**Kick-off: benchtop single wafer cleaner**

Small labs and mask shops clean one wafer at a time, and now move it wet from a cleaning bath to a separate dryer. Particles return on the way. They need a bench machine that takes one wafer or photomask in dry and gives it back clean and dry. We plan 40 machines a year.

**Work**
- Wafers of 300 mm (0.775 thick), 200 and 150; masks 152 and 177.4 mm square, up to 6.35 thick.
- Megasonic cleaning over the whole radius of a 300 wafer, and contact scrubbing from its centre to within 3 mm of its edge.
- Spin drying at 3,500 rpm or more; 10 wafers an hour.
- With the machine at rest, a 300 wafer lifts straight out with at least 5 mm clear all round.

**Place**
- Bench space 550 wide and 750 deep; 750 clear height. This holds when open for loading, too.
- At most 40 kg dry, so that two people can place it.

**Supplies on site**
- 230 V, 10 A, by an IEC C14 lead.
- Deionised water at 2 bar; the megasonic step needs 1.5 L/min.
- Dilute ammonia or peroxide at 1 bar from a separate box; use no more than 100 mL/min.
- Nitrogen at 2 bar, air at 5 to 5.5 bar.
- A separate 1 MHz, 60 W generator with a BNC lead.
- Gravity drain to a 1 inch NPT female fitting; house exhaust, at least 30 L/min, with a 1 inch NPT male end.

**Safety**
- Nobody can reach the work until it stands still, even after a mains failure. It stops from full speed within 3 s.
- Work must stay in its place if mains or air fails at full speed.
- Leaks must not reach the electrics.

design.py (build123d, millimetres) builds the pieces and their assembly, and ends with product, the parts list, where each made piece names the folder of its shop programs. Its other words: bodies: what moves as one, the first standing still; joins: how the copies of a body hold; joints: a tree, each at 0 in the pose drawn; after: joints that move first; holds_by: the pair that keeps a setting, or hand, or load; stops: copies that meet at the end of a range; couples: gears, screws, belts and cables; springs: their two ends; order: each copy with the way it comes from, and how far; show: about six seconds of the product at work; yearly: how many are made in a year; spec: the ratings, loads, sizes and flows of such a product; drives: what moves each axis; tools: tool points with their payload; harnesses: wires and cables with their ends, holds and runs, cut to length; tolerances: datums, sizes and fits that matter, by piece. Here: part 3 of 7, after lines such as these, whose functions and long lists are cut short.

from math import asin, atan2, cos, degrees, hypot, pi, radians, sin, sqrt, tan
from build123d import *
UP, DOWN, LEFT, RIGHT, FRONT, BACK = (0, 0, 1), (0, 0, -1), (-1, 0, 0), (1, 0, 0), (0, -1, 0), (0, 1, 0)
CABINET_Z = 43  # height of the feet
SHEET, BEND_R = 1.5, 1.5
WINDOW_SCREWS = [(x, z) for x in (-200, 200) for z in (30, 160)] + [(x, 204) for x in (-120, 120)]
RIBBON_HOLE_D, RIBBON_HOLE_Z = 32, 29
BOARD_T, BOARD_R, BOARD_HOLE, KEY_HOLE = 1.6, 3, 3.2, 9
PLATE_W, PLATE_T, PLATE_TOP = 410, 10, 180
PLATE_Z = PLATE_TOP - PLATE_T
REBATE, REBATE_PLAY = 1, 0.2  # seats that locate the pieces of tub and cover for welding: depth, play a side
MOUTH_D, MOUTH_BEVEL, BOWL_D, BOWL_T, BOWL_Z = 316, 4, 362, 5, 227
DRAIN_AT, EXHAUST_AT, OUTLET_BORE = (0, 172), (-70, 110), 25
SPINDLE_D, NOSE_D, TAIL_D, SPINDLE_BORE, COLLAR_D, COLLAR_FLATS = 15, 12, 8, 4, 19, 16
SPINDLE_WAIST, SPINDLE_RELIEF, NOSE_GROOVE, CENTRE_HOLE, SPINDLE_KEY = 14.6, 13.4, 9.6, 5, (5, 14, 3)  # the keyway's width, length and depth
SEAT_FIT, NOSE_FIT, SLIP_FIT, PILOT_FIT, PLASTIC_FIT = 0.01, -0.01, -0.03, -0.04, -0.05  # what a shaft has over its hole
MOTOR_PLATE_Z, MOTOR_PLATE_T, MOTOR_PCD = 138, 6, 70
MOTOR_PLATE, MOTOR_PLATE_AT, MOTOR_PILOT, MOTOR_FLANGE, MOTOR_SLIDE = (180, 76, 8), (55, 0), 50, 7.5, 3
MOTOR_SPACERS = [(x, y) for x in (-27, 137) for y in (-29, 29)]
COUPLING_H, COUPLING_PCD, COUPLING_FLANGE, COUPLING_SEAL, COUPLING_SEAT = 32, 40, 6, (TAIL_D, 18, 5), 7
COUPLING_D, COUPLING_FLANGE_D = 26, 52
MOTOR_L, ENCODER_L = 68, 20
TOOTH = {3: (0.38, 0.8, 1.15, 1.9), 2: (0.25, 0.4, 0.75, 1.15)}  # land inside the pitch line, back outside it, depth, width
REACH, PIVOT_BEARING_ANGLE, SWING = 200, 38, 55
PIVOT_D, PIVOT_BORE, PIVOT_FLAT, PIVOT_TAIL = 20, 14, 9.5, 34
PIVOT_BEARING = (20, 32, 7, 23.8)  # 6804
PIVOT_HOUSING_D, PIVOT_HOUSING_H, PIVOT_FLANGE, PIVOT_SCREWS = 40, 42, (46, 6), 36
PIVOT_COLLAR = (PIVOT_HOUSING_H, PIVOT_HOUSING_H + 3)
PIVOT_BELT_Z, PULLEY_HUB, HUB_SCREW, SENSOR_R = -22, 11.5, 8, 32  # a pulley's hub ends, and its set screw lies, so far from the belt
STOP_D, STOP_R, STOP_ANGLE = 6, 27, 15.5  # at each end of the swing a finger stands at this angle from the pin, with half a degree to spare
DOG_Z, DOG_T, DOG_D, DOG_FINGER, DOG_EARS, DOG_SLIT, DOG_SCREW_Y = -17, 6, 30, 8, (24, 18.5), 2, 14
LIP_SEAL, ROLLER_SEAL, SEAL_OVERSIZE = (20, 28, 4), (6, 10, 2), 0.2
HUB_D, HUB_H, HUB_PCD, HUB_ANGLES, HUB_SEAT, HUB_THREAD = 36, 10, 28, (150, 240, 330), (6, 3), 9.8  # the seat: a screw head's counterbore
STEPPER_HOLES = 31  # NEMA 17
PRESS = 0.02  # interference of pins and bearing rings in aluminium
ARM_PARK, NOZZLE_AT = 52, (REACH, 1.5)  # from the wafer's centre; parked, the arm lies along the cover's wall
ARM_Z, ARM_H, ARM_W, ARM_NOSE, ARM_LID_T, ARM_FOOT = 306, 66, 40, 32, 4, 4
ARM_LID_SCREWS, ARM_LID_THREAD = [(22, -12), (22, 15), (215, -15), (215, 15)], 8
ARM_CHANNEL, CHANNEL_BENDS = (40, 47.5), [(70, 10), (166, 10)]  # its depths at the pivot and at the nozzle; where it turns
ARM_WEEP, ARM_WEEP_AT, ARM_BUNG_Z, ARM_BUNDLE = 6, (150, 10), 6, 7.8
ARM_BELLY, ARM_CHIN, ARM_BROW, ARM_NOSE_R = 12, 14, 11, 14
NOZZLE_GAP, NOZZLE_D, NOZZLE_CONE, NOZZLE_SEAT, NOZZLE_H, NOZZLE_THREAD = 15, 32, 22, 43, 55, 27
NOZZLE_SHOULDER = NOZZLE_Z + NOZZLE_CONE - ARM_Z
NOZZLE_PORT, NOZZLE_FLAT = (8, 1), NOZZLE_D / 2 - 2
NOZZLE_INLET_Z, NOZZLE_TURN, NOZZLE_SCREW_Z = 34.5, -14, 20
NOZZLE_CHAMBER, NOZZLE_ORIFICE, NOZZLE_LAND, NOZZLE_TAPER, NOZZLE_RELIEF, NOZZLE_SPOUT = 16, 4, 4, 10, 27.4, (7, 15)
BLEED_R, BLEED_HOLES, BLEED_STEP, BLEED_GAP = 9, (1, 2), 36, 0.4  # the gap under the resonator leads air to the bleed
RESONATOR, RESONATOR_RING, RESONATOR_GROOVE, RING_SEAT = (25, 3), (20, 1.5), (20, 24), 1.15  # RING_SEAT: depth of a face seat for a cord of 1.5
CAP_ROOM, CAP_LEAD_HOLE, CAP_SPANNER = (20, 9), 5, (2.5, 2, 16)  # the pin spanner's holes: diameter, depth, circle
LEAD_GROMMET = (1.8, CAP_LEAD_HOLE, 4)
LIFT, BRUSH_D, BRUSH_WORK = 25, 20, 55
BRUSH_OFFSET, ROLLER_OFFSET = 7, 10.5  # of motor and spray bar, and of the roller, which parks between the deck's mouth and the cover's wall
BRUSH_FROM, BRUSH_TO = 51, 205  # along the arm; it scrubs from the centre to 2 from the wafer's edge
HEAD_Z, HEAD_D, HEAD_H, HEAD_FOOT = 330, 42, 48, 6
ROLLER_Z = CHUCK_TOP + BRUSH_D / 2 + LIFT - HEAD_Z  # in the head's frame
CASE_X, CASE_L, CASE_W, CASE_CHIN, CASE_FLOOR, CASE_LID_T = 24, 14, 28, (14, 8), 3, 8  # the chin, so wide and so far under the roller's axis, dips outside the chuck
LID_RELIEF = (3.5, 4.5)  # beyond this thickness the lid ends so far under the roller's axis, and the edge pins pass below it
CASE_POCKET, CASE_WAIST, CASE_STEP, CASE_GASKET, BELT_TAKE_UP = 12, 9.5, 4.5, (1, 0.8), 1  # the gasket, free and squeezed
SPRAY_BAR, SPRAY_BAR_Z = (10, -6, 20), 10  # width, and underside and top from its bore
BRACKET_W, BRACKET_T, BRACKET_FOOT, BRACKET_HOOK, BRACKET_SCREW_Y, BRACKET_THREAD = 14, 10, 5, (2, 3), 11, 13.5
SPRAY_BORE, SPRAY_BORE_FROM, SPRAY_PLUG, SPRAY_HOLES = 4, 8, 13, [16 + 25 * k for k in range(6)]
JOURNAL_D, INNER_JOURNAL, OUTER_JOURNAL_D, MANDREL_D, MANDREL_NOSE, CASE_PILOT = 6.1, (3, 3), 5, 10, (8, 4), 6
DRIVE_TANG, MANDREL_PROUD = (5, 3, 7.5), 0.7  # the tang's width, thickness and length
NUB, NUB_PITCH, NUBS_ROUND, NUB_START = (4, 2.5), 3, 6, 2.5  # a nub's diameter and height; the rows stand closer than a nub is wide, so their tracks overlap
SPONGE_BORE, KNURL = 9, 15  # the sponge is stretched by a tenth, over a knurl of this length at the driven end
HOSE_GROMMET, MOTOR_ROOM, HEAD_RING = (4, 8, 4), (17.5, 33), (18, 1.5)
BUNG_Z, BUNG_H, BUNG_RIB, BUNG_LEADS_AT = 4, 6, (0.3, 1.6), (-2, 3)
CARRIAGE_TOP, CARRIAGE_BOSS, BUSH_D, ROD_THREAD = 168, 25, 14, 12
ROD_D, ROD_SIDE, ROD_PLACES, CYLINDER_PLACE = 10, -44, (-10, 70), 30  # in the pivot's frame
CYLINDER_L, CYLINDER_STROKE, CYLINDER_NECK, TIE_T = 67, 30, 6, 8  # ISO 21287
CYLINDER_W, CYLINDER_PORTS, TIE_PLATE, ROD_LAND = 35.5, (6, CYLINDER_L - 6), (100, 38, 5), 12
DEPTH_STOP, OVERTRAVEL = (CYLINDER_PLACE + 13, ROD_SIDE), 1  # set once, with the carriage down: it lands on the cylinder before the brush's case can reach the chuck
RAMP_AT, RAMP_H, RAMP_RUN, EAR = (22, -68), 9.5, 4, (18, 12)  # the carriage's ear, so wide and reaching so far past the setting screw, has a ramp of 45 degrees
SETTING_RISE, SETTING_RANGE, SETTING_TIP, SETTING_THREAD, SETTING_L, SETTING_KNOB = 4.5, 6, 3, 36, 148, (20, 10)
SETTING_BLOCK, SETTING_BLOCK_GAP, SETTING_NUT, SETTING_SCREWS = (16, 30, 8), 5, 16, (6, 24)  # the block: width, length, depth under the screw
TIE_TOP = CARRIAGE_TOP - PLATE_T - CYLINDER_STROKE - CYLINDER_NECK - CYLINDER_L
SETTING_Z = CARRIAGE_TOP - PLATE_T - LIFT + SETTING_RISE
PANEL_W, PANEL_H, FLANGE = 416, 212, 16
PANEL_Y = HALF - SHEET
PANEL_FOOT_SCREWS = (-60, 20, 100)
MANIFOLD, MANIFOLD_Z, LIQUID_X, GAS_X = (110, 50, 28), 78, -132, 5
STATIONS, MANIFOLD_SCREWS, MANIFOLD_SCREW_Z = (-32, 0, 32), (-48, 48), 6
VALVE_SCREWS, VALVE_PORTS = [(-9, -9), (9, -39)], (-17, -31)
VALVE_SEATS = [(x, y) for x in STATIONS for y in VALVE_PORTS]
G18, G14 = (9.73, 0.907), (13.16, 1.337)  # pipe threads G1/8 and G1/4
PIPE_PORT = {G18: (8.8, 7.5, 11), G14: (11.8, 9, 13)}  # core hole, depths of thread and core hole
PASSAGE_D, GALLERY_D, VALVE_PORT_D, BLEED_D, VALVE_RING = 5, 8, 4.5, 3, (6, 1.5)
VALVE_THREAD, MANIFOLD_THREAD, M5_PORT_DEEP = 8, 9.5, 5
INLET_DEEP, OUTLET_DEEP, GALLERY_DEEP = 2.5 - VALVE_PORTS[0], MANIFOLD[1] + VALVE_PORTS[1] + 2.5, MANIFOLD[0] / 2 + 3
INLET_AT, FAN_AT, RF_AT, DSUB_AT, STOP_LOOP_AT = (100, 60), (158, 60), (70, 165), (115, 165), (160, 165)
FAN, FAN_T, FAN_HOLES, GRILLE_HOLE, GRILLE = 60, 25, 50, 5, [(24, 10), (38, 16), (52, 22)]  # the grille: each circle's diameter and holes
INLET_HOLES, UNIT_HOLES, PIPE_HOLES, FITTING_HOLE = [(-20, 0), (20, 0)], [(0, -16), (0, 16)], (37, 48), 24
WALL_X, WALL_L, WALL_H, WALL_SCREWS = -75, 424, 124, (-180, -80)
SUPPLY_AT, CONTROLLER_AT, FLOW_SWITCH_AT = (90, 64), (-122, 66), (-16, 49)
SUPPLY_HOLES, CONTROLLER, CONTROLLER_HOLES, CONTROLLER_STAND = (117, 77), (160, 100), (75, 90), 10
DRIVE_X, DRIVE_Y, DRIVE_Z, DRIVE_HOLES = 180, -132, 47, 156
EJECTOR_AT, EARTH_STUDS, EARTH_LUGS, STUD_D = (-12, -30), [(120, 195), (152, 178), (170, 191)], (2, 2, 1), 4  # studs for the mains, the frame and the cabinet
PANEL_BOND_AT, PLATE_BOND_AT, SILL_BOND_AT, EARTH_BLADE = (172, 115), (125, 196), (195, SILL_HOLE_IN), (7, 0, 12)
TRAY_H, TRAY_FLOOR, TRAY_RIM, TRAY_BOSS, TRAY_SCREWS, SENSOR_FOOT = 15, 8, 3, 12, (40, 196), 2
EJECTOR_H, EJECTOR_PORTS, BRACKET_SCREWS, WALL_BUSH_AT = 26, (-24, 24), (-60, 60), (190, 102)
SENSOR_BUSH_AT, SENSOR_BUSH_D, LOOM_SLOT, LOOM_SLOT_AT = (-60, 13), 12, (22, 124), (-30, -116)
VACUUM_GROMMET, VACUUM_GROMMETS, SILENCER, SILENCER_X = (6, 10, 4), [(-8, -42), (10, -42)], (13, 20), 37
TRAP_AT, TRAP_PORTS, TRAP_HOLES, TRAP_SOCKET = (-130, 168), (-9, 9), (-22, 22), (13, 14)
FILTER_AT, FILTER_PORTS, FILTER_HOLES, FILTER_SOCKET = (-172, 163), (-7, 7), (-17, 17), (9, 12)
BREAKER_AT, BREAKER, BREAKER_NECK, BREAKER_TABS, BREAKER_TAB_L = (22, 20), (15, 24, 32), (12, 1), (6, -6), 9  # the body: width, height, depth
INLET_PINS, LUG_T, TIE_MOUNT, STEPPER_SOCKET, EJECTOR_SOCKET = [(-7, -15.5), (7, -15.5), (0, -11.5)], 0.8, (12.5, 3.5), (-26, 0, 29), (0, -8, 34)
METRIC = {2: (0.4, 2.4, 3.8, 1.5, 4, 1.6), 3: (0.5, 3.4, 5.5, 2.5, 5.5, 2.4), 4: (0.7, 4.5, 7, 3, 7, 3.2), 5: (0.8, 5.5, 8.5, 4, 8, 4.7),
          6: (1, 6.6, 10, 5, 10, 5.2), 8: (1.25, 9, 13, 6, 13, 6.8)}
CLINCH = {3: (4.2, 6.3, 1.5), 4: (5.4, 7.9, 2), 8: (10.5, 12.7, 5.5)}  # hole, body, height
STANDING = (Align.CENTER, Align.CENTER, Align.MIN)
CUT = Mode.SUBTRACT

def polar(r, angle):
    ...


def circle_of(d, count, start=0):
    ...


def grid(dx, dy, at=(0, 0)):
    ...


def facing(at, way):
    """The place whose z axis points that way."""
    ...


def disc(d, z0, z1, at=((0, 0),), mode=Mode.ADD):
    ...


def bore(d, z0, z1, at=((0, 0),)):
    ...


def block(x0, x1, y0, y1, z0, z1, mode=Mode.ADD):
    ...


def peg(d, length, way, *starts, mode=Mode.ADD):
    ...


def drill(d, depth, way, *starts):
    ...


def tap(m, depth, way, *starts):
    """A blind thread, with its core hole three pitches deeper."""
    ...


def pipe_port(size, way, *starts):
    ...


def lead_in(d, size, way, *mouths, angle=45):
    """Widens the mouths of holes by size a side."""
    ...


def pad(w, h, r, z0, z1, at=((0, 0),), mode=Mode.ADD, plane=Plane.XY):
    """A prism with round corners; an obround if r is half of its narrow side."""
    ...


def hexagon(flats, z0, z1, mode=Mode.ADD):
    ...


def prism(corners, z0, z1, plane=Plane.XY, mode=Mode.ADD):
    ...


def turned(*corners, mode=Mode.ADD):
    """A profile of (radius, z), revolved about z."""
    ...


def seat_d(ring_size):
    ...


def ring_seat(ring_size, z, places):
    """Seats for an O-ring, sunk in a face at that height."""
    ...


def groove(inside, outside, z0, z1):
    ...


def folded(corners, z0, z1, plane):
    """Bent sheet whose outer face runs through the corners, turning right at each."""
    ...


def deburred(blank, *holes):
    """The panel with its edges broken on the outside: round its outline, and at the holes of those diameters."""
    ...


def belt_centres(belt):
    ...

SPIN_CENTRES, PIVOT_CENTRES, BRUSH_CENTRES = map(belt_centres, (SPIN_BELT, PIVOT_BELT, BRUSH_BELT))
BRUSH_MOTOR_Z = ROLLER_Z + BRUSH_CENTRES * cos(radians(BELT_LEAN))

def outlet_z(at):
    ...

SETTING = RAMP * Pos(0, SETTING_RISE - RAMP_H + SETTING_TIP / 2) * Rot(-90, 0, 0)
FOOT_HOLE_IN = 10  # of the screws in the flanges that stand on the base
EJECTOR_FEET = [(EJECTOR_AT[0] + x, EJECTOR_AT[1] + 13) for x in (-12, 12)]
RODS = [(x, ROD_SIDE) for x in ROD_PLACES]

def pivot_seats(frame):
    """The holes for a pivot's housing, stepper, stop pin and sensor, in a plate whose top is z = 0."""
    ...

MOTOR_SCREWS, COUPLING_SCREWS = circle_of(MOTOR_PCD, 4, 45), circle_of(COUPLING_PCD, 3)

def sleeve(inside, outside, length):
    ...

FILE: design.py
def make_motor_plate():
    middle = SPIN_CENTRES - 0.5
    with BuildPart() as plate:
        pad(*MOTOR_PLATE, 0, MOTOR_PLATE_T, [MOTOR_PLATE_AT])
        bore(28, 0, MOTOR_PLATE_T)
        bore(4, 0, MOTOR_PLATE_T, COUPLING_SCREWS)
        bore(METRIC[5][1], 0, MOTOR_PLATE_T, MOTOR_SPACERS)
        for d, places in ((MOTOR_PILOT + 0.2, [(0, 0)]), (METRIC[5][1], MOTOR_SCREWS)):  # slots tension the belt
            pad(d + MOTOR_SLIDE, d, d / 2, 0, MOTOR_PLATE_T, [(middle + x, y) for x, y in places], CUT)
    return plate.part


def make_motor_spacer():
    return sleeve(METRIC[5][1], 12, PLATE_Z - MOTOR_PLATE_Z - MOTOR_PLATE_T)


def make_vacuum_coupling():
    """Its dry-running seal centres it on the spindle's tail before its screws are tightened; it leads the seal's 3 W into the motor plate."""
    with BuildPart() as coupling:
        disc(COUPLING_FLANGE_D, -COUPLING_FLANGE, 0)
        disc(COUPLING_D, -COUPLING_H, 0)
        chamfer(coupling.edges().group_by(Axis.Z)[0] + coupling.edges().group_by(Axis.Z)[-1], 0.5)
        bore(PIPE_PORT[G18][0], -COUPLING_H, 0)
        bore(COUPLING_SEAL[1], -COUPLING_SEAT, 0)
        lead_in(COUPLING_SEAL[1], 0.5, DOWN, (0, 0, 0), angle=30)
        pipe_port(G18, UP, (0, 0, -COUPLING_H))
        bore(METRIC[4][1] + 0.5, -COUPLING_FLANGE, 0, COUPLING_SCREWS)
    return coupling.part


def make_spin_motor_case():
    with BuildPart() as case:
        pad(60, 60, 2, -MOTOR_L, 0)
        bore(16, -MOTOR_L, -MOTOR_FLANGE, circle_of(MOTOR_PCD + 6, 4, 45))
        disc(56, -MOTOR_L - ENCODER_L, -MOTOR_L)
        disc(MOTOR_PILOT, 0, 3)
        block(-10, 10, -39, -25, -42, -24)  # power plug
        block(-10, 10, -39, -25, 3 - MOTOR_L - ENCODER_L, -3 - MOTOR_L)  # encoder plug
        bore(5.5, -MOTOR_FLANGE, 0, MOTOR_SCREWS)
        bore(14.1, -40, 3)
    return case.part


def make_spin_motor_shaft():
    with BuildPart() as shaft:
        disc(14, -40, 30)
        chamfer(shaft.edges().group_by(Axis.Z)[-1], 0.5)
        pad(5, 20, 2.5, 4, 9, [(0, 17)], plane=Plane.YZ)  # key
    return shaft.part


def make_spindle_key():
    wide, long, _ = SPINDLE_KEY
    with BuildPart() as key:
        pad(wide, long, wide / 2, 0, wide, plane=Plane.YZ)
    return key.part


def make_spindle_nut():
    with BuildPart() as nut:
        disc(25, 0, 5)
        bore(SPINDLE_D, 0, 5)
        with PolarLocations(12.5, 4):
            Box(4, 4, 5, align=STANDING, mode=CUT)
    return nut.part


# Belts and pulleys. The driven pulley turns about the belt's origin, the driving one further along x
def belt_point(belt, s, out):
    """The point s along the pitch line, clockwise from the driven pulley's top, and so far outside it."""
    pitch, _, _, driven, driving = belt
    r1, r2, centres = driven * pitch / (2 * pi), driving * pitch / (2 * pi), belt_centres(belt)
    lean = asin((r1 - r2) / centres)
    run, wrap = centres * cos(lean), r2 * (pi - 2 * lean)
    if s < run:
        return (r1 + out) * sin(lean) + s * cos(lean), (r1 + out) * cos(lean) - s * sin(lean)
    if s < run + wrap:
        turn = pi / 2 - lean - (s - run) / r2
        return centres + (r2 + out) * cos(turn), (r2 + out) * sin(turn)
    s -= run + wrap
    if s < run:
        return centres + (r2 + out) * sin(lean) - s * cos(lean), -(r2 + out) * cos(lean) - s * sin(lean)
    turn = lean - pi / 2 - (s - run) / r1
    return (r1 + out) * cos(turn), (r1 + out) * sin(turn)


def toothed_belt(belt):
    pitch, width, teeth, driven, driving = belt
    land, back, depth, wide = TOOTH[pitch]
    centres = belt_centres(belt)
    lean = asin((driven - driving) * pitch / (2 * pi * centres))
    r1, r2 = [n * pitch / (2 * pi) + back for n in (driven, driving)]
    x1, y1, x2, y2 = r1 * sin(lean), r1 * cos(lean), centres + r2 * sin(lean), r2 * cos(lean)
    tooth = [(-wide / 2, -land), (-wide / 4, -land - depth), (wide / 4, -land - depth), (wide / 2, -land)]
    with BuildPart() as loop:
        with BuildSketch():
            with BuildLine():
                Line((x1, y1), (x2, y2))
                ThreePointArc((x2, y2), (centres + r2, 0), (x2, -y2))
                Line((x2, -y2), (x1, -y1))
                ThreePointArc((x1, -y1), (-r1, 0), (x1, y1))
            make_face()
        extrude(amount=width / 2, both=True)
        prism([belt_point(belt, (k + 0.5) * pitch + s, out) for k in range(teeth) for s, out in tooth], -width, width, mode=CUT)
    return loop.part


def pulley_rim(belt, driving, flanged):
    """Teeth and flanges about z = 0, in step with the belt."""
    pitch, width, teeth = belt[:3]
    land, _, depth, wide = TOOTH[pitch]
    count, face = belt[3 + driving], width / 2 + (pitch - 1) / 2
    r = count * pitch / (2 * pi) - land
    x, y = (max if driving else min)(belt_point(belt, (k + 0.5) * pitch, 0) for k in range(teeth))
    with BuildSketch() as section:
        Circle(r)
        with PolarLocations(r, count, degrees(atan2(y, x - driving * belt_centres(belt)))):
            Polygon((0.1, -wide / 2 - 0.1), (0.1, wide / 2 + 0.1), (-depth - 0.05, wide / 4 + 0.05), (-depth - 0.05, -wide / 4 - 0.05), align=None, mode=CUT)
    extrude(section.sketch, face, both=True)
    for z in (-face - 1, face) * flanged:
        disc(round(2 * r + 2 * pitch), z, z + 1)


def pulley(belt, driving, shaft, hub=0, hub_end=0, screws=(), keyed=False, flat=False, flanged=True):
    """The hub runs from the rim to z = hub_end; screws: size, height and direction of each set screw."""
    with BuildPart() as wheel:
        pulley_rim(belt, driving, flanged)
        flange = wheel.part.bounding_box().max.Z
        if hub:
            disc(hub, *sorted((hub_end, flange if hub_end > 0 else -flange)))
        bore(shaft, -20, 20)
        if keyed:
            block(0, shaft / 2 + 2.3, -2.5, 2.5, -20, 20, CUT)
        if flat:
            block(shaft / 2 - 0.5, shaft / 2 + 0.5, -1.5, 1.5, -flange, flange)
        for m, z, way in screws:
            drill(m, hub, way, (0, 0, z))
    return wheel.part


# Pivots. The origin is on the top of the plate that carries them; the stepper lies toward +x
def make_pivot_housing():
    _, seat, wide, _ = PIVOT_BEARING
    with BuildPart() as housing:
        disc(PIVOT_HOUSING_D + PILOT_FIT, -PLATE_T, 0)
        disc(PIVOT_HOUSING_D, 0, PIVOT_HOUSING_H)
        pad(PIVOT_FLANGE[0], PIVOT_FLANGE[0], 5, 0, PIVOT_FLANGE[1])
        bore(seat - 3, -PLATE_T, PIVOT_HOUSING_H)
        bore(seat - PRESS, -PLATE_T, wide - PLATE_T)
        bore(seat - PRESS, PIVOT_HOUSING_H - wide, PIVOT_HOUSING_H)
        chamfer(housing.edges().group_by(Axis.Z)[0] + housing.edges().group_by(Axis.Z)[-1], 0.5)
        bore(METRIC[4][1], 0, PIVOT_FLANGE[1], grid(PIVOT_SCREWS, PIVOT_SCREWS))
    return housing.part


def pivot_shaft(top):
    """Hollow for hoses and leads; flats at -x take the set screws of pulley and hub."""
    with BuildPart() as shaft:
        disc(PIVOT_D, -PIVOT_TAIL, top - HUB_H - 1)
        disc(PIVOT_D + SLIP_FIT, 0, top)
        disc(PIVOT_D + 3, *PIVOT_COLLAR)
        bore(PIVOT_BORE, -PIVOT_TAIL, top)
        chamfer(shaft.edges().group_by(Axis.Z)[0] + shaft.edges().group_by(Axis.Z)[-1], 0.8)
        for z in (PIVOT_BELT_Z - HUB_SCREW, top - HUB_H / 2):
            block(-PIVOT_D, -PIVOT_FLAT, -5, 5, z - 3, z + 3, CUT)
    return shaft.part


def make_arm_shaft():
    return pivot_shaft(ARM_Z + ARM_FOOT + HUB_H - PLATE_TOP)


def make_brush_shaft():
    return pivot_shaft(HEAD_Z + HEAD_FOOT + HUB_H - CARRIAGE_TOP)


HUB_SCREWS = [polar(HUB_PCD / 2, angle) for angle in HUB_ANGLES]


def make_pivot_hub():
    """The set screw pulls steel on steel; the plastic arm is screwed down on the hub's face."""
    with BuildPart() as hub:
        add(sleeve(PIVOT_D, HUB_D, HUB_H))
        bore(METRIC[3][1], 0, HUB_H, HUB_SCREWS)
        bore(HUB_SEAT[0], 0, HUB_SEAT[1], HUB_SCREWS)
        drill(5, HUB_D, LEFT, (0, 0, HUB_H / 2))
    return hub.part


def hub_recess(foot):
    """For the hub, in an arm whose underside lies at that height."""
    bore(HUB_D + REBATE_PLAY, foot, foot + HUB_H)
    tap(3, HUB_THREAD, UP, *[(x, y, foot + HUB_H) for x, y in HUB_SCREWS])
    drill(METRIC[5][1], HUB_D, LEFT, (0, 0, foot + HUB_H / 2))


DOG_SCREW = (-DOG_EARS[0] / 2, DOG_SCREW_Y, DOG_T / 2)


def dog_outline():
    """Both fingers meet the stop pin; the long one shows the sensor home."""
    with BuildSketch(mode=Mode.PRIVATE) as outline:
        Circle(DOG_D / 2)
        Rectangle(*DOG_EARS, align=(Align.CENTER, Align.MIN))
        for reach, angle in ((SENSOR_R + 4, 180), (STOP_R + 3, 180 + 2 * STOP_ANGLE + SWING)):
            Rectangle(reach, DOG_FINGER, angle, align=(Align.MIN, Align.CENTER))
        fillet(outline.vertices(), 2)
    return outline.sketch


def make_stop_dog():
    """A slit collar: it sets the arm's home, and slips before pin or finger bends."""
    with BuildPart() as dog:
        extrude(dog_outline(), DOG_T)
        bore(PIVOT_D, 0, DOG_T)
        block(-DOG_SLIT / 2, DOG_SLIT / 2, 0, DOG_EARS[1], 0, DOG_T, CUT)
        drill(METRIC[3][1], DOG_EARS[0] / 2, RIGHT, DOG_SCREW)
        drill(3, DOG_EARS[0], RIGHT, DOG_SCREW)
    return dog.part


def make_stepper_case():
    with BuildPart() as case:
        Box(42.3, 42.3, 34, align=STANDING)
        chamfer(case.edges().filter_by(Axis.Z), 4.5)
        disc(22, -2, 0)
        with Locations(STEPPER_SOCKET):
            Box(5, 12, 7, align=(Align.MIN, Align.CENTER, Align.CENTER))
            Box(9.2, 10.2, 4.9, mode=CUT)  # JST PH, 4 pins
        bore(3, 0, 4.5, grid(STEPPER_HOLES, STEPPER_HOLES))
        bore(5.1, -2, 30)
    return case.part


def make_stepper_shaft():
    with BuildPart() as shaft:
        disc(5, -24, 30)
        block(2, 3, -3, 3, -24, -9, CUT)
    return shaft.part


def make_home_sensor():
    with BuildPart() as sensor:
        disc(8, 0, 30)
        disc(5, 30, 34)
    return sensor.part


def lip_seal(size, oversize=SEAL_OVERSIZE):
    bore_r, r, wide = size[0] / 2, (size[1] + oversize) / 2, size[2]
    with BuildPart() as seal:
        turned((bore_r + 1, 0), (r, 0), (r, wide), (r - 1.2, wide), (r - 1.2, 1.2), (bore_r + 1.6, 1.2), (bore_r + 0.8, wide), (bore_r - oversize, wide - 0.8))
    return seal.part


# Nozzle arm, from its pivot along x
NOZZLE_BODY = NOZZLE_D + 3 * PLASTIC_FIT
TAPER_TOP = NOZZLE_LAND + (NOZZLE_CHAMBER - NOZZLE_ORIFICE) / 2 / tan(radians(NOZZLE_TAPER))


def arm_outline():
    """Waisted, so that the parked arm leaves the deck's whole mouth free."""
    half = ARM_W / 2
    with BuildSketch(mode=Mode.PRIVATE) as outline:
        Circle(half)
        Rectangle(REACH + ARM_NOSE, ARM_W, align=(Align.MIN, Align.CENTER))
        fillet(outline.vertices().group_by(Axis.X)[-1], ARM_NOSE_R)
        with Locations(polar(REACH, -ARM_PARK)):
            Circle(MOUTH_D / 2, mode=CUT)
    return outline.sketch


def arm_side_view():
    """A pointed nose, and a belly that clears the spray."""
    end = REACH + ARM_NOSE
    with BuildSketch(Plane.XZ, mode=Mode.PRIVATE) as view:
        Polygon((-ARM_W, ARM_FOOT), (26 + ARM_FOOT, ARM_FOOT), (38, ARM_BELLY), (REACH - 32, ARM_BELLY), (REACH - 24, 0), (end - ARM_CHIN, 0), (end, ARM_CHIN), (end, 26),
                (end - ARM_BROW, ARM_H), (-ARM_W, ARM_H), align=None)
        fillet(view.vertices().group_by(Axis.Y)[2], 8)
    return view.sketch


def make_nozzle_arm():
    first, last = CHANNEL_BENDS
    with BuildPart() as arm:
        extrude(arm_outline(), ARM_H)
        extrude(arm_side_view(), ARM_W, both=True, mode=Mode.INTERSECT)
        with BuildSketch(Plane.XY.offset(ARM_H)):  # channel for hose and cable
            for start, finish in (((0, 0), first), (first, last)):
                SlotCenterPoint((Vector(start) + Vector(finish)) / 2, finish, PIVOT_BORE)
        extrude(amount=-ARM_CHANNEL[0], mode=CUT)
        with BuildSketch(Plane.XY.offset(ARM_H)):
            for start, finish in ((first, last), (last, NOZZLE_AT)):
                SlotCenterPoint((Vector(start) + Vector(finish)) / 2, finish, PIVOT_BORE)
        extrude(amount=-ARM_CHANNEL[1], mode=CUT)
        bore(ARM_WEEP, 0, ARM_H, [ARM_WEEP_AT])  # a leak at the nozzle runs into the tub, not down the shaft
        bore(NOZZLE_D, NOZZLE_SHOULDER, ARM_H, [NOZZLE_AT])
        bore(NOZZLE_D - 5, 0, NOZZLE_SHOULDER, [NOZZLE_AT])
        hub_recess(ARM_FOOT)
        bore(PIVOT_BORE, 0, ARM_H)
        drill(5, ARM_NOSE, RIGHT, (*NOZZLE_AT, NOZZLE_SCREW_Z))
        tap(3, ARM_LID_THREAD, DOWN, *[(x, y, ARM_H) for x, y in ARM_LID_SCREWS])
    return arm.part


def make_arm_lid():
    with BuildPart() as lid:
        extrude(arm_outline(), ARM_LID_T)
        split(bisect_by=Plane.YZ.offset(REACH + ARM_NOSE - ARM_BROW), keep=Keep.BOTTOM)
        chamfer(lid.edges().group_by(Axis.Z)[-1], 1)
        bore(METRIC[3][1], 0, ARM_LID_T, ARM_LID_SCREWS)
    return lid.part

def make_nozzle_body():
    """Water enters at the side and drives the air out by a bleed at the resonator's face; the slim taper passes the whole beam into the jet."""
    r, seat, (disc_d, disc_t) = NOZZLE_BODY / 2, NOZZLE_SEAT, RESONATOR
    with BuildPart() as body:
        turned((0, 0), (NOZZLE_SPOUT[0] / 2, 0), (NOZZLE_SPOUT[1] / 2, NOZZLE_CONE), (r - 0.5, NOZZLE_CONE), (r, NOZZLE_CONE + 0.5), (r, NOZZLE_H), (0, NOZZLE_H))
        bore(NOZZLE_THREAD, seat + disc_t, NOZZLE_H)
        bore(NOZZLE_RELIEF, seat + disc_t, seat + disc_t + 2)
        bore(disc_d + 0.3, seat, NOZZLE_H)
        groove(*RESONATOR_GROOVE, seat - RING_SEAT, seat)
        bore(RESONATOR_GROOVE[1], seat - BLEED_GAP, seat)
        bore(BLEED_HOLES[0], BLEED_STEP, seat, [(BLEED_R, 0)])
        bore(BLEED_HOLES[1], NOZZLE_CONE, BLEED_STEP, [(BLEED_R, 0)])
        bore(NOZZLE_CHAMBER, TAPER_TOP, seat)
        lead_in(NOZZLE_ORIFICE, (NOZZLE_CHAMBER - NOZZLE_ORIFICE) / 2, DOWN, (0, 0, TAPER_TOP), angle=NOZZLE_TAPER)
        bore(NOZZLE_ORIFICE, 0, TAPER_TOP)
        block(-r, -NOZZLE_FLAT, -r, r, NOZZLE_INLET_Z - 7, NOZZLE_INLET_Z + 7, CUT)
        drill(NOZZLE_PORT[0], r, LEFT, (0, 0, NOZZLE_INLET_Z))
    return body.part


def make_nozzle_cap():
    r, top = NOZZLE_THREAD / 2, CAP_ROOM[1] + LEAD_GROMMET[2]
    with BuildPart() as cap:
        turned((0, 0), (r - 1, 0), (r - 1, 1), (r, 2), (r, top - 1), (r - 1, top), (0, top))
        drill(*CAP_ROOM, UP, (0, 0, 0))
        bore(CAP_LEAD_HOLE, 0, top)
        drill(*CAP_SPANNER[:2], DOWN, *[(x, y, top) for x, y in circle_of(CAP_SPANNER[2], 2, 90)])
    return cap.part


# Brush. The head lies from its pivot along x; the other pieces have z along the arm and y up
ROLLER_AT, BRUSH_MOTOR_AT, SPRAY_BAR_AT = (ROLLER_OFFSET, ROLLER_Z), (BRUSH_OFFSET, BRUSH_MOTOR_Z), (BRUSH_OFFSET, SPRAY_BAR_Z)
CASE_SCREWS, CASE_THREAD = grid(CASE_W - 7, 18, BRUSH_MOTOR_AT), 8
CHIN_SCREWS, CHIN_THREAD = [(y, ROLLER_Z + CASE_W / 2) for y, _ in CASE_SCREWS[::2]], 8
BRUSH_MOTOR_SCREWS = (-6.5, 6.5)  # beside the belt and the motor's flangeless pulley, where a key reaches them
SPRAY_PORT, SPRAY_PORT_THREAD, RUNNING_FIT, PULLEY_BORE, PULLEY_FLAT = 78, 5, 3 * PLASTIC_FIT, 4, 1.5
LID_X, BRACKET_X = CASE_X + CASE_L + CASE_GASKET[1], BRUSH_TO + 1
BRUSH_BELT_X, SPRAY_BAR_L = LID_X - 5, BRACKET_X + BRACKET_HOOK[0] - LID_X - CASE_LID_T


def make_brush_head():
    with BuildPart() as head:
        disc(HEAD_D, HEAD_FOOT, HEAD_H)
        block(0, CASE_X, -HEAD_D / 2, HEAD_D / 2, HEAD_FOOT, HEAD_H)
        chamfer(head.edges().group_by(Axis.Z)[-1], 1.5)
        hub_recess(HEAD_FOOT)
        bore(PIVOT_BORE, 0, BRUSH_MOTOR_Z)
        drill(*MOTOR_ROOM, LEFT, (CASE_X, *BRUSH_MOTOR_AT))
        drill(seat_d(HEAD_RING), RING_SEAT, LEFT, (CASE_X, *BRUSH_MOTOR_AT))
        tap(3, CASE_THREAD, LEFT, *[(CASE_X, y, z) for y, z in CASE_SCREWS])
    return head.part


def shaft_bung(*holes):
    """Held in a hollow pivot by two ribs, it keeps mist out of the cabinet."""
    squeeze, cord = BUNG_RIB
    with BuildPart() as bung:
        disc(PIVOT_BORE - 0.4, 0, BUNG_H)
        with Locations((0, 0, BUNG_H / 4), (0, 0, 3 * BUNG_H / 4)):
            Torus((PIVOT_BORE - cord) / 2 + squeeze, cord / 2)
        for d, at in holes:
            bore(d, 0, BUNG_H, [at])
    return bung.part


def make_shaft_bung():
    """Grips the brush motor's leads."""
    return shaft_bung((2.2, BUNG_LEADS_AT))


def make_arm_bung():
    """Soft enough to close round the nozzle's hose and its coax together."""
    return shaft_bung((ARM_BUNDLE - 0.4, (0, 0)))


def case_outline():
    (y, z), (chin, drop) = ROLLER_AT, CASE_CHIN
    levels = [(y, chin, z - drop), (BRUSH_OFFSET, CASE_W, z + drop), (BRUSH_OFFSET, CASE_W, HEAD_H - 1.5)]
    with BuildSketch(mode=Mode.PRIVATE) as outline:
        Polygon(*[(middle + side * wide / 2, up) for side in (1, -1) for middle, wide, up in levels[::side]], align=None)
        fillet(outline.vertices(), 5)
    return outline.sketch


def belt_room():
    """Takes both pulleys with the belt on them."""
    with BuildSketch(mode=Mode.PRIVATE) as outline:
        SlotCenterPoint((Vector(ROLLER_AT) + Vector(BRUSH_MOTOR_AT)) / 2, ROLLER_AT, CASE_WAIST)
        with Locations(ROLLER_AT):
            Circle(CASE_POCKET / 2)
        with Locations(BRUSH_MOTOR_AT):
            Circle(MOTOR_ROOM[0] / 2)
    return outline.sketch


def make_belt_case():
    with BuildPart() as case:
        extrude(case_outline(), CASE_L, dir=UP)
        extrude(Pos(0, 0, CASE_STEP) * belt_room(), CASE_L, dir=UP, mode=CUT)
        bore(MOTOR_ROOM[0], CASE_FLOOR, CASE_L, [BRUSH_MOTOR_AT])
        drill(*INNER_JOURNAL, DOWN, (*ROLLER_AT, CASE_STEP))
        for d, places in ((CASE_PILOT, [0]), (METRIC[2][1], BRUSH_MOTOR_SCREWS)):  # slots tension the belt
            pad(d, d + BELT_TAKE_UP, d / 2, 0, CASE_FLOOR, [(BRUSH_OFFSET + x, BRUSH_MOTOR_Z) for x in places], CUT)
        bore(METRIC[3][1], 0, CASE_L, CASE_SCREWS)
        tap(3, CHIN_THREAD, DOWN, *[(x, y, CASE_L) for x, y in CHIN_SCREWS])
    return case.part


def make_case_gasket():
    with BuildPart() as gasket:
        extrude(case_outline(), CASE_GASKET[0], dir=UP)
        extrude(belt_room(), CASE_GASKET[0], dir=UP, mode=CUT)
        bore(METRIC[3][1], 0, CASE_GASKET[0], CASE_SCREWS + CHIN_SCREWS)
    return gasket.part


def make_case_lid():
    wide, low, high = SPRAY_BAR
    with BuildPart() as lid:
        extrude(case_outline(), CASE_LID_T, dir=UP)
        block(-CASE_W, CASE_W, ROLLER_Z - CASE_CHIN[1], ROLLER_Z - LID_RELIEF[1], LID_RELIEF[0], CASE_LID_T, CUT)
        bore(JOURNAL_D, 0, CASE_LID_T, [ROLLER_AT])
        bore(ROLLER_SEAL[1], 0, ROLLER_SEAL[2], [ROLLER_AT])
        bore(METRIC[3][1], 0, CASE_LID_T, CASE_SCREWS + CHIN_SCREWS)
        pad(wide + 4, high - low + 2 * REBATE_PLAY, 2, CASE_LID_T - REBATE, CASE_LID_T, [(BRUSH_OFFSET, SPRAY_BAR_Z + (low + high) / 2)], CUT)
    return lid.part


def make_spray_bar():
    """Welded to the case's lid, it drips water on the roller and holds the end bracket with 23 N/mm."""
    wide, low, high = SPRAY_BAR
    with BuildPart() as bar:
        block(-wide / 2, wide / 2, low, high, -REBATE, SPRAY_BAR_L)
        tap(5, SPRAY_PLUG, DOWN, (0, 0, SPRAY_BAR_L))
        tap(4, BRACKET_THREAD, DOWN, (0, BRACKET_SCREW_Y, SPRAY_BAR_L))
        bore(SPRAY_BORE, SPRAY_BORE_FROM, SPRAY_BAR_L)
        drill(1, -low, FRONT, *[(0, 0, z) for z in SPRAY_HOLES])
        tap(5, SPRAY_PORT_THREAD, FRONT, (0, high, SPRAY_PORT))
        drill(BLEED_D, high, BACK, (0, 0, SPRAY_PORT))
    return bar.part


def make_end_bracket():
    """Hooks over the spray bar's end; with its one screw out, the roller comes away. Its foot is no lower than the mandrel."""
    (_, low, high), (deep, over) = SPRAY_BAR, BRACKET_HOOK
    foot, top = ROLLER_Z - BRACKET_FOOT, SPRAY_BAR_Z + high + over
    with BuildPart() as bracket:
        pad(BRACKET_W, top - foot, 3, 0, BRACKET_T, [((BRUSH_OFFSET + ROLLER_OFFSET) / 2, (foot + top) / 2)])
        with Locations(SPRAY_BAR_AT):
            block(-BRACKET_W, BRACKET_W, low + PLASTIC_FIT, high, 0, deep, CUT)
        bore(OUTER_JOURNAL_D, 0, BRACKET_T, [ROLLER_AT])
        bore(METRIC[4][1], 0, BRACKET_T, [(BRUSH_OFFSET, SPRAY_BAR_Z + BRACKET_SCREW_Y)])
    return bracket.part


def make_roller_shaft():
    """Runs in the case's floor and lid; its tang drives the mandrel. The origin is on the pivot's axis."""
    (wide, thick, long), (journal, deep) = DRIVE_TANG, INNER_JOURNAL
    start, shoulder = CASE_X + CASE_STEP, BRUSH_FROM - MANDREL_PROUD
    with BuildPart() as shaft:
        disc(journal + RUNNING_FIT, start - deep + 0.3, LID_X)
        disc(PULLEY_BORE - PLASTIC_FIT, start + 0.3, LID_X)
        disc(ROLLER_SEAL[0], LID_X - 0.5, shoulder)  # for a shaft seal 6 x 10 x 2
        chamfer(shaft.edges().group_by(Axis.Z)[0] + shaft.edges().group_by(Axis.Z)[-1], 0.4)
        pad(wide, thick, thick / 2, shoulder, shoulder + long)
        block(PULLEY_FLAT, 3, -3, 3, start, LID_X - 0.5, CUT)
    return shaft.part


def make_brush_mandrel():
    """The origin is where the sponge begins; the sponge goes on over the tapered nose."""
    (wide, thick, long), (nose, taper) = DRIVE_TANG, MANDREL_NOSE
    length, r = BRUSH_TO - BRUSH_FROM, MANDREL_D / 2
    end = length + MANDREL_PROUD
    with BuildPart() as mandrel:
        turned((0, -MANDREL_PROUD), (r, -MANDREL_PROUD), (r, end - taper), (nose / 2, end), (0, end))  # its knurl is drawn plain
        disc(OUTER_JOURNAL_D + RUNNING_FIT, end, length + BRACKET_T)
        chamfer(mandrel.edges().group_by(Axis.Z)[0] + mandrel.edges().group_by(Axis.Z)[-1], 0.5)
        pad(wide + 0.1, thick + 0.1, thick, -MANDREL_PROUD, long, mode=CUT)
    return mandrel.part


def make_brush_sponge():
    length, core = BRUSH_TO - BRUSH_FROM, BRUSH_D / 2 - NUB[1]
    with BuildPart() as sponge:
        disc(2 * core, 0, length)
        with Locations(*[Rot(0, 0, 360 * (k + row / 2) / NUBS_ROUND) * facing((core - 1, 0, NUB_START + NUB_PITCH * row), RIGHT)
                         for row in range(int((length - 2 * NUB_START) / NUB_PITCH) + 1) for k in range(NUBS_ROUND)]):
            Cylinder(NUB[0] / 2, NUB[1] + 1, align=STANDING)
        bore(SPONGE_BORE, 0, length)
    return sponge.part


def make_brush_motor_case():
    with BuildPart() as case:
        disc(16, -32, 0)
        disc(CASE_PILOT + PLASTIC_FIT, 0, 1.5)
        bore(2, -4, 0, [(x, 0) for x in BRUSH_MOTOR_SCREWS])
        bore(3.05, -12, 1.5)
    return case.part


def make_brush_motor_shaft():
    with BuildPart() as shaft:
        disc(3, -12, 13.5)
        block(1, 2, -2, 2, 4, 13.5, CUT)
    return shaft.part


# Brush lift, in the frame of the brush's pivot
CYLINDER_SCREWS, CYLINDER_MOUTHS = grid(22, 22), [(0, -CYLINDER_W / 2, z) for z in CYLINDER_PORTS]
TIE_HOLES = [(x - CYLINDER_PLACE, 0) for x in ROD_PLACES] + CYLINDER_SCREWS


def make_lift_carriage():
    (first, second), edge, (ramp, screw) = ROD_PLACES, ROD_SIDE - ROD_LAND, RAMP_AT
    ear = [(ramp, edge), (ramp, screw - EAR[1]), (ramp + EAR[0], screw - EAR[1]), (ramp + EAR[0], edge)]
    with BuildPart() as carriage:
        with BuildSketch():
            Polygon((first - ROD_LAND, edge), *ear, (second + ROD_LAND, edge), (second + ROD_LAND, 27), (-16, 27), (-42, 9), (-42, -14), align=None)
            fillet(vertices(), 6.5)
        extrude(amount=CARRIAGE_BOSS, dir=DOWN)
        block(-50, 90, ROD_SIDE + ROD_LAND, 30, -CARRIAGE_BOSS, -PLATE_T, CUT)
        block(first + ROD_LAND, second - ROD_LAND, screw - EAR[1], 0, -CARRIAGE_BOSS, -PLATE_T, CUT)
        prism([(ramp - RAMP_H, -PLATE_T), (ramp + RAMP_H, -PLATE_T), (ramp, RAMP_H - PLATE_T)], -screw - RAMP_RUN, EAR[1] - screw, Plane.XZ, CUT)
        lead_in(0, RAMP_H, UP, (ramp, screw + RAMP_RUN, -PLATE_T))  # the cutter runs out
        pivot_seats(Pos())
        bore(BUSH_D, -CARRIAGE_BOSS, 0, RODS)
        lead_in(BUSH_D, 0.5, DOWN, *[(x, y, 0) for x, y in RODS])
        bore(METRIC[6][1] + 0.4, -PLATE_T, 0, [(CYLINDER_PLACE, ROD_SIDE)])
        bore(5, -PLATE_T, 0, [DEPTH_STOP])
    return carriage.part


def make_setting_block():
    """Hangs under the drive plate; the origin is on the setting screw's axis."""
    (wide, long, under), top = SETTING_BLOCK, PLATE_Z - SETTING_Z
    with BuildPart() as holder:
        block(-wide / 2, wide / 2, 0, long, -under, top)
        drill(8, long, BACK, (0, 0, 0))
        drill(METRIC[8][1], long - SETTING_NUT, FRONT, (0, long, 0))
        tap(5, ROD_THREAD, DOWN, *[(0, y, top) for y in SETTING_SCREWS])
    return holder.part


def make_depth_setting_screw():
    """The carriage's ramp lands on its point. A turn of the knob behind the machine lifts the brush by 1.25; a mask of 6.35 takes 4.5 turns."""
    tip, (knob, thick) = SETTING_TIP / 2, SETTING_KNOB
    with BuildPart() as screw:
        turned((0, 0), (tip, 0), (4, 4 - tip), (4, SETTING_L), (0, SETTING_L))
        disc(knob, SETTING_L, SETTING_L + thick)  # its knurl is drawn plain
        chamfer(screw.edges().filter_by(GeomType.CIRCLE).group_by(SortBy.RADIUS)[-1], 1)
        lead_in(0, 1, UP, (0, 0, 0), angle=30)  # centre hole
    return screw.part


def coil(spring):
    return ring(spring["outer"] - 2 * spring["wire"], spring["outer"], spring["fitted_length"])  # the coil is drawn as a tube


SETTING_SPRING = {"wire": 1.2, "outer": 12, "active_coils": 6, "free_length": 32, "fitted_length": SETTING.position.Y + SETTING_L - PANEL_Y}


def make_setting_spring():
    """Presses on the knob with 20 to 38 N: it takes up the thread's play and keeps the setting."""
    return coil(SETTING_SPRING)


def make_guide_rod():
    length = PLATE_Z - TIE_TOP
    with BuildPart() as rod:
        disc(ROD_D - 0.05, 0, length)
        chamfer(rod.edges().filter_by(GeomType.CIRCLE), 0.5)
        tap(5, ROD_THREAD, UP, (0, 0, 0))
        tap(5, ROD_THREAD, DOWN, (0, 0, length))
    return rod.part


def make_tie_plate():
    with BuildPart() as plate:
        pad(*TIE_PLATE, -TIE_T, 0)
        bore(METRIC[5][1], -TIE_T, 0, TIE_HOLES)
    return plate.part


LIFT_SPRING = {"wire": 1.4, "outer": 16, "active_coils": 24, "free_length": 150, "fitted_length": CARRIAGE_TOP - CARRIAGE_BOSS - TIE_TOP}


def make_lift_spring():
    """The pair gives 56 N with the brush up and 78 N with it down: it rises without air, against its weight and the seals' drag."""
    return coil(LIFT_SPRING)


def make_lift_cylinder_body():
    with BuildPart() as body:
        pad(CYLINDER_W, CYLINDER_W, 3, 0, CYLINDER_L)
        bore(20, 12, 22 + CYLINDER_STROKE)
        bore(10.05, 22, CYLINDER_L)
        bore(5, 0, 10, CYLINDER_SCREWS)
        drill(5, 5, BACK, *CYLINDER_MOUTHS)
        drill(2, 11, BACK, *CYLINDER_MOUTHS)
        bore(2, *CYLINDER_PORTS, [(0, -8)])
        block(17, 21, -3, 3, 30, 55)  # reed switch
    return body.part


def make_cylinder_vent():
    with BuildPart() as vent:
        disc(5, -4, 0)
        hexagon(8, 0, 3.5)
        bore(2.5, -4, 3.5)
    return vent.part


def make_lift_cylinder_rod():
    top = CYLINDER_L + CYLINDER_NECK
    with BuildPart() as rod:
        disc(19.95, 12, 22)
        disc(10, 22, top)
        bore(6, top - 12, top)
    return rod.part


# Services. Panel, splash wall and bracket stand on z = 0 with their outer face on y = 0
def upright(length, height, side):
    """A sheet on a foot flange, which points to that side of y."""
    folded([(side * FLANGE, 0), (0, 0), (0, height)][::side], -length / 2, length / 2, Plane.YZ)


def through(d, points):
    drill(d, 4 * SHEET, BACK, *[(x, -2 * SHEET, z) for x, z in points])


PORT_Z = MANIFOLD_Z + MANIFOLD[2] / 2 - CABINET_Z
INLET_SCREWS = [(INLET_AT[0] + x, INLET_AT[1]) for x, _ in INLET_HOLES]
DSUB_HOLES = [(-12.5, 0), (12.5, 0)]
DSUB_SCREWS = [(DSUB_AT[0] + x, DSUB_AT[1]) for x, _ in DSUB_HOLES]
MANIFOLD_HOLES = [(x + dx, MANIFOLD_Z + MANIFOLD_SCREW_Z - CABINET_Z) for x in (LIQUID_X, GAS_X) for dx in MANIFOLD_SCREWS]
WET_UNIT_SCREWS = [(FLOW_SWITCH_AT[0], FLOW_SWITCH_AT[1] + dz) for _, dz in UNIT_HOLES]
DRIVE_SCREWS = [(x * DRIVE_HOLES / 2, DRIVE_Z) for x in (-1, 1)]
TRAP_SCREWS = [(TRAP_AT[0] + x, TRAP_AT[1]) for x in TRAP_HOLES]
FILTER_SCREWS = [(FILTER_AT[0], FILTER_AT[1] + z) for z in FILTER_HOLES]
CONTROLLER_POSTS = [(i * CONTROLLER_HOLES[0], j * CONTROLLER_HOLES[1] / 2) for i in (-1, 0, 1) for j in (-1, 1)]


def service_blank():
    with BuildPart() as panel:
        upright(PANEL_W, PANEL_H, -1)
        bore(CLINCH[4][0], 0, SHEET, [(x, -FOOT_HOLE_IN) for x in PANEL_FOOT_SCREWS])
        through(CLINCH[4][0], WINDOW_SCREWS)
        through(FITTING_HOLE, [(x + dx, PORT_Z) for x in (LIQUID_X, GAS_X) for dx in STATIONS[::2]])
        through(METRIC[4][1], MANIFOLD_HOLES + TRAP_SCREWS + FILTER_SCREWS + grid(FAN_HOLES, FAN_HOLES, FAN_AT))
        for at, wide in zip((DRAIN_AT, EXHAUST_AT), PIPE_HOLES):  # the tub's pipes drop in from above
            pad(wide, 2 * (PANEL_H + CABINET_Z - outlet_z(at)) + wide, wide / 2, 0, SHEET, [(at[0], PANEL_H)], CUT, Plane.XZ)
        through(TRAP_SOCKET[0] + 1, [(TRAP_AT[0] + x, TRAP_AT[1]) for x in TRAP_PORTS])
        through(FILTER_SOCKET[0] + 1, [(FILTER_AT[0], FILTER_AT[1] + z) for z in FILTER_PORTS])
        through(BREAKER_NECK[0] + 0.2, [BREAKER_AT])
        through(METRIC[8][1], [(SETTING.position.X, SETTING_Z - CABINET_Z)])
        pad(27.5, 47.5, 2, 0, SHEET, [INLET_AT], CUT, Plane.XZ)  # IEC 60320 C14 with switch and fuse
        pad(19.5, 11.2, 2, 0, SHEET, [DSUB_AT], CUT, Plane.XZ)  # D-sub 9
        through(METRIC[3][1], INLET_SCREWS)
        through(3.1, DSUB_SCREWS)
        through(12.9, [RF_AT])  # BNC
        through(16.2, [STOP_LOOP_AT])
        through(STUD_D, [PANEL_BOND_AT])
        through(GRILLE_HOLE, [(FAN_AT[0] + x, FAN_AT[1] + z) for row in GRILLE for x, z in circle_of(*row)])
    return panel.part


def make_service_panel():
    return deburred(service_blank(), FITTING_HOLE, GRILLE_HOLE)


def make_splash_wall():
    with BuildPart() as splash:
        upright(WALL_L, WALL_H, 1)
        bore(METRIC[4][1] + 0.5, 0, SHEET, [(x, FOOT_HOLE_IN) for x in WALL_SCREWS + TRAY_SCREWS])
        through(METRIC[3][1], grid(*SUPPLY_HOLES, SUPPLY_AT))
        through(CLINCH[3][0], [(CONTROLLER_AT[0] + x, CONTROLLER_AT[1] + z) for x, z in CONTROLLER_POSTS] + WET_UNIT_SCREWS)
        through(RIBBON_HOLE_D, [WALL_BUSH_AT])
        through(SENSOR_BUSH_D, [SENSOR_BUSH_AT])
    return splash.part


def make_drive_bracket():
    with BuildPart() as bracket:
        upright(DRIVE_HOLES + 14, DRIVE_Z + 22, 1)
        bore(METRIC[4][1], 0, SHEET, [(x, FOOT_HOLE_IN) for x in BRACKET_SCREWS])
        through(CLINCH[4][0], DRIVE_SCREWS)
    return bracket.part


def manifold():
    """Three valve stations: the first two share one inlet, the third has its own."""
    long, deep, high = MANIFOLD
    z, supply = high / 2, VALVE_PORTS[0]
    block(-long / 2, long / 2, -deep, 0, 0, high)
    inlets, outlets = [(x, 0, z) for x in STATIONS[::2]], [(x, -deep, z) for x in STATIONS]
    pipe_port(G14, FRONT, *inlets)
    drill(PIPE_PORT[G14][0], -supply, FRONT, inlets[0])  # the shared inlet's core hole runs on to the gallery's axis
    drill(PASSAGE_D, INLET_DEEP, FRONT, inlets[1])
    pipe_port(G18, BACK, *outlets)
    drill(PASSAGE_D, OUTLET_DEEP, BACK, *outlets)
    pipe_port(G18, RIGHT, (-long / 2, supply, z))
    drill(GALLERY_D, GALLERY_DEEP, RIGHT, (-long / 2, supply, z))
    bore(VALVE_PORT_D, z, high, VALVE_SEATS)
    ring_seat(VALVE_RING, high, VALVE_SEATS)
    tap(3, VALVE_THREAD, DOWN, *[(x + dx, y, high) for x in STATIONS for dx, y in VALVE_SCREWS])
    tap(4, MANIFOLD_THREAD, FRONT, *[(x, 0, MANIFOLD_SCREW_Z) for x in MANIFOLD_SCREWS])


def make_liquid_manifold():
    with BuildPart() as body:
        manifold()
    return body.part


def make_gas_manifold():
    with BuildPart() as body:
        manifold()
        tap(5, M5_PORT_DEEP, UP, (STATIONS[2], VALVE_PORTS[0], 0))  # the seal purge leaves ahead of the nitrogen valve
        bore(BLEED_D, 0, MANIFOLD[2] / 2 + 1, [(STATIONS[2], VALVE_PORTS[0])])
        tap(5, M5_PORT_DEEP, LEFT, (MANIFOLD[0] / 2, VALVE_PORTS[0], MANIFOLD[2] / 2))  # its pressure switch
        drill(BLEED_D, MANIFOLD[0] / 2 - STATIONS[2], LEFT, (MANIFOLD[0] / 2, VALVE_PORTS[0], MANIFOLD[2] / 2))
    return body.part


def make_valve():
    middle = sum(VALVE_PORTS) / 2
    with BuildPart() as valve:
        pad(26, 38, 3, 0, 5, [(0, middle)])
        pad(26, 23, 2, 5, 20, [(0, middle)])
        pad(22, 23, 3, 20, 50, [(0, middle)])  # coil
        disc(10, 50, 54, [(0, middle)])
        bore(4.5, 0, 10, [(0, y) for y in VALVE_PORTS])
        block(-2, 2, VALVE_PORTS[1], VALVE_PORTS[0], 6, 11, CUT)
        bore(METRIC[3][1], 0, 5, VALVE_SCREWS)
    return valve.part


def make_ejector():
    """Its check valve keeps the chuck's vacuum when air or power fails; only the release valve lets the work go."""
    with BuildPart() as ejector:
        block(-35, SILENCER_X + 9, -8, 8, 0, EJECTOR_H)
        block(-18, 18, 8, 18, 0, 3)
        block(-12, 12, -8, 8, EJECTOR_H, 42)  # vacuum switch
        block(SILENCER_X - 1, SILENCER_X + 9, -8, 8, EJECTOR_H, 42)  # release valve
        with Locations(EJECTOR_SOCKET):
            Box(10.2, 9.2, 4.9, mode=CUT)  # JST PH, 4 pins
        peg(*SILENCER, DOWN, (SILENCER_X, 0, 0))
        bore(METRIC[4][1], 0, 3, [(x - EJECTOR_AT[0], y - EJECTOR_AT[1]) for x, y in EJECTOR_FEET])
        bore(G18[0], 19, EJECTOR_H, [(x, 0) for x in EJECTOR_PORTS])
        bore(4, 10, 19, [(x, 0) for x in EJECTOR_PORTS])
        drill(4, SILENCER_X - EJECTOR_PORTS[0] + 3, LEFT, (SILENCER_X, 0, 10))
        bore(6, -SILENCER[1], 13, [(SILENCER_X, 0)])
    return ejector.part


def make_vacuum_trap():
    """Hangs behind the machine, where it is seen and emptied; its sockets reach in through the panel."""
    (d, long), sockets = TRAP_SOCKET, [(x, 0) for x in TRAP_PORTS]
    with BuildPart() as trap:
        pad(54, 22, 3, 0, 40)
        peg(36, 50, FRONT, (0, -11, 21))  # bowl
        disc(d, -long, 0, sockets)
        drill(31, 63, FRONT, (0, 5, 21))
        bore(4.5, -long, 21, sockets)
        bore(6, -long, -2, sockets)
        bore(4, 0, 8, [(x, 0) for x in TRAP_HOLES])
    return trap.part


def make_nitrogen_filter():
    """Hangs behind the machine, between valve and jet; its element comes out with the bowl."""
    (d, long), sockets = FILTER_SOCKET, [(0, y) for y in FILTER_PORTS]
    with BuildPart() as housing:
        pad(26, 44, 3, 0, 34)
        peg(24, 36, FRONT, (0, -22, 20))  # bowl
        disc(d, -long, 0, sockets)
        drill(19, 66, FRONT, (0, 11, 20))
        bore(2.5, -long, 20, sockets)
        bore(4, -long, -2, sockets)
        bore(4, 0, 8, [(0, y) for y in FILTER_HOLES])
    return housing.part


def inline_unit(d, length, tube):
    """A round body on a foot, with a tube socket at each end."""
    with BuildPart() as unit:
        pad(16, 40, 3, 0, 3)
        peg(d, length - 20, RIGHT, (10 - length / 2, 0, d / 2 + 1))
        peg(13, length, RIGHT, (-length / 2, 0, d / 2 + 1))
        drill(tube - 1.5, length, RIGHT, (-length / 2, 0, d / 2 + 1))
        drill(tube, 12, RIGHT, (-length / 2, 0, d / 2 + 1), (length / 2 - 12, 0, d / 2 + 1))
        bore(METRIC[3][1], 0, 3, UNIT_HOLES)
    return unit.part


def make_pressure_switch():
    with BuildPart() as switch:
        disc(5, -4, 0)
        hexagon(10, 0, 4)
        disc(13, 4, 14)
    return switch.part


def make_controller_board():
    with BuildPart() as board:
        pad(*CONTROLLER, BOARD_R, 0, BOARD_T)
        bore(BOARD_HOLE, 0, BOARD_T, CONTROLLER_POSTS)
    return board.part
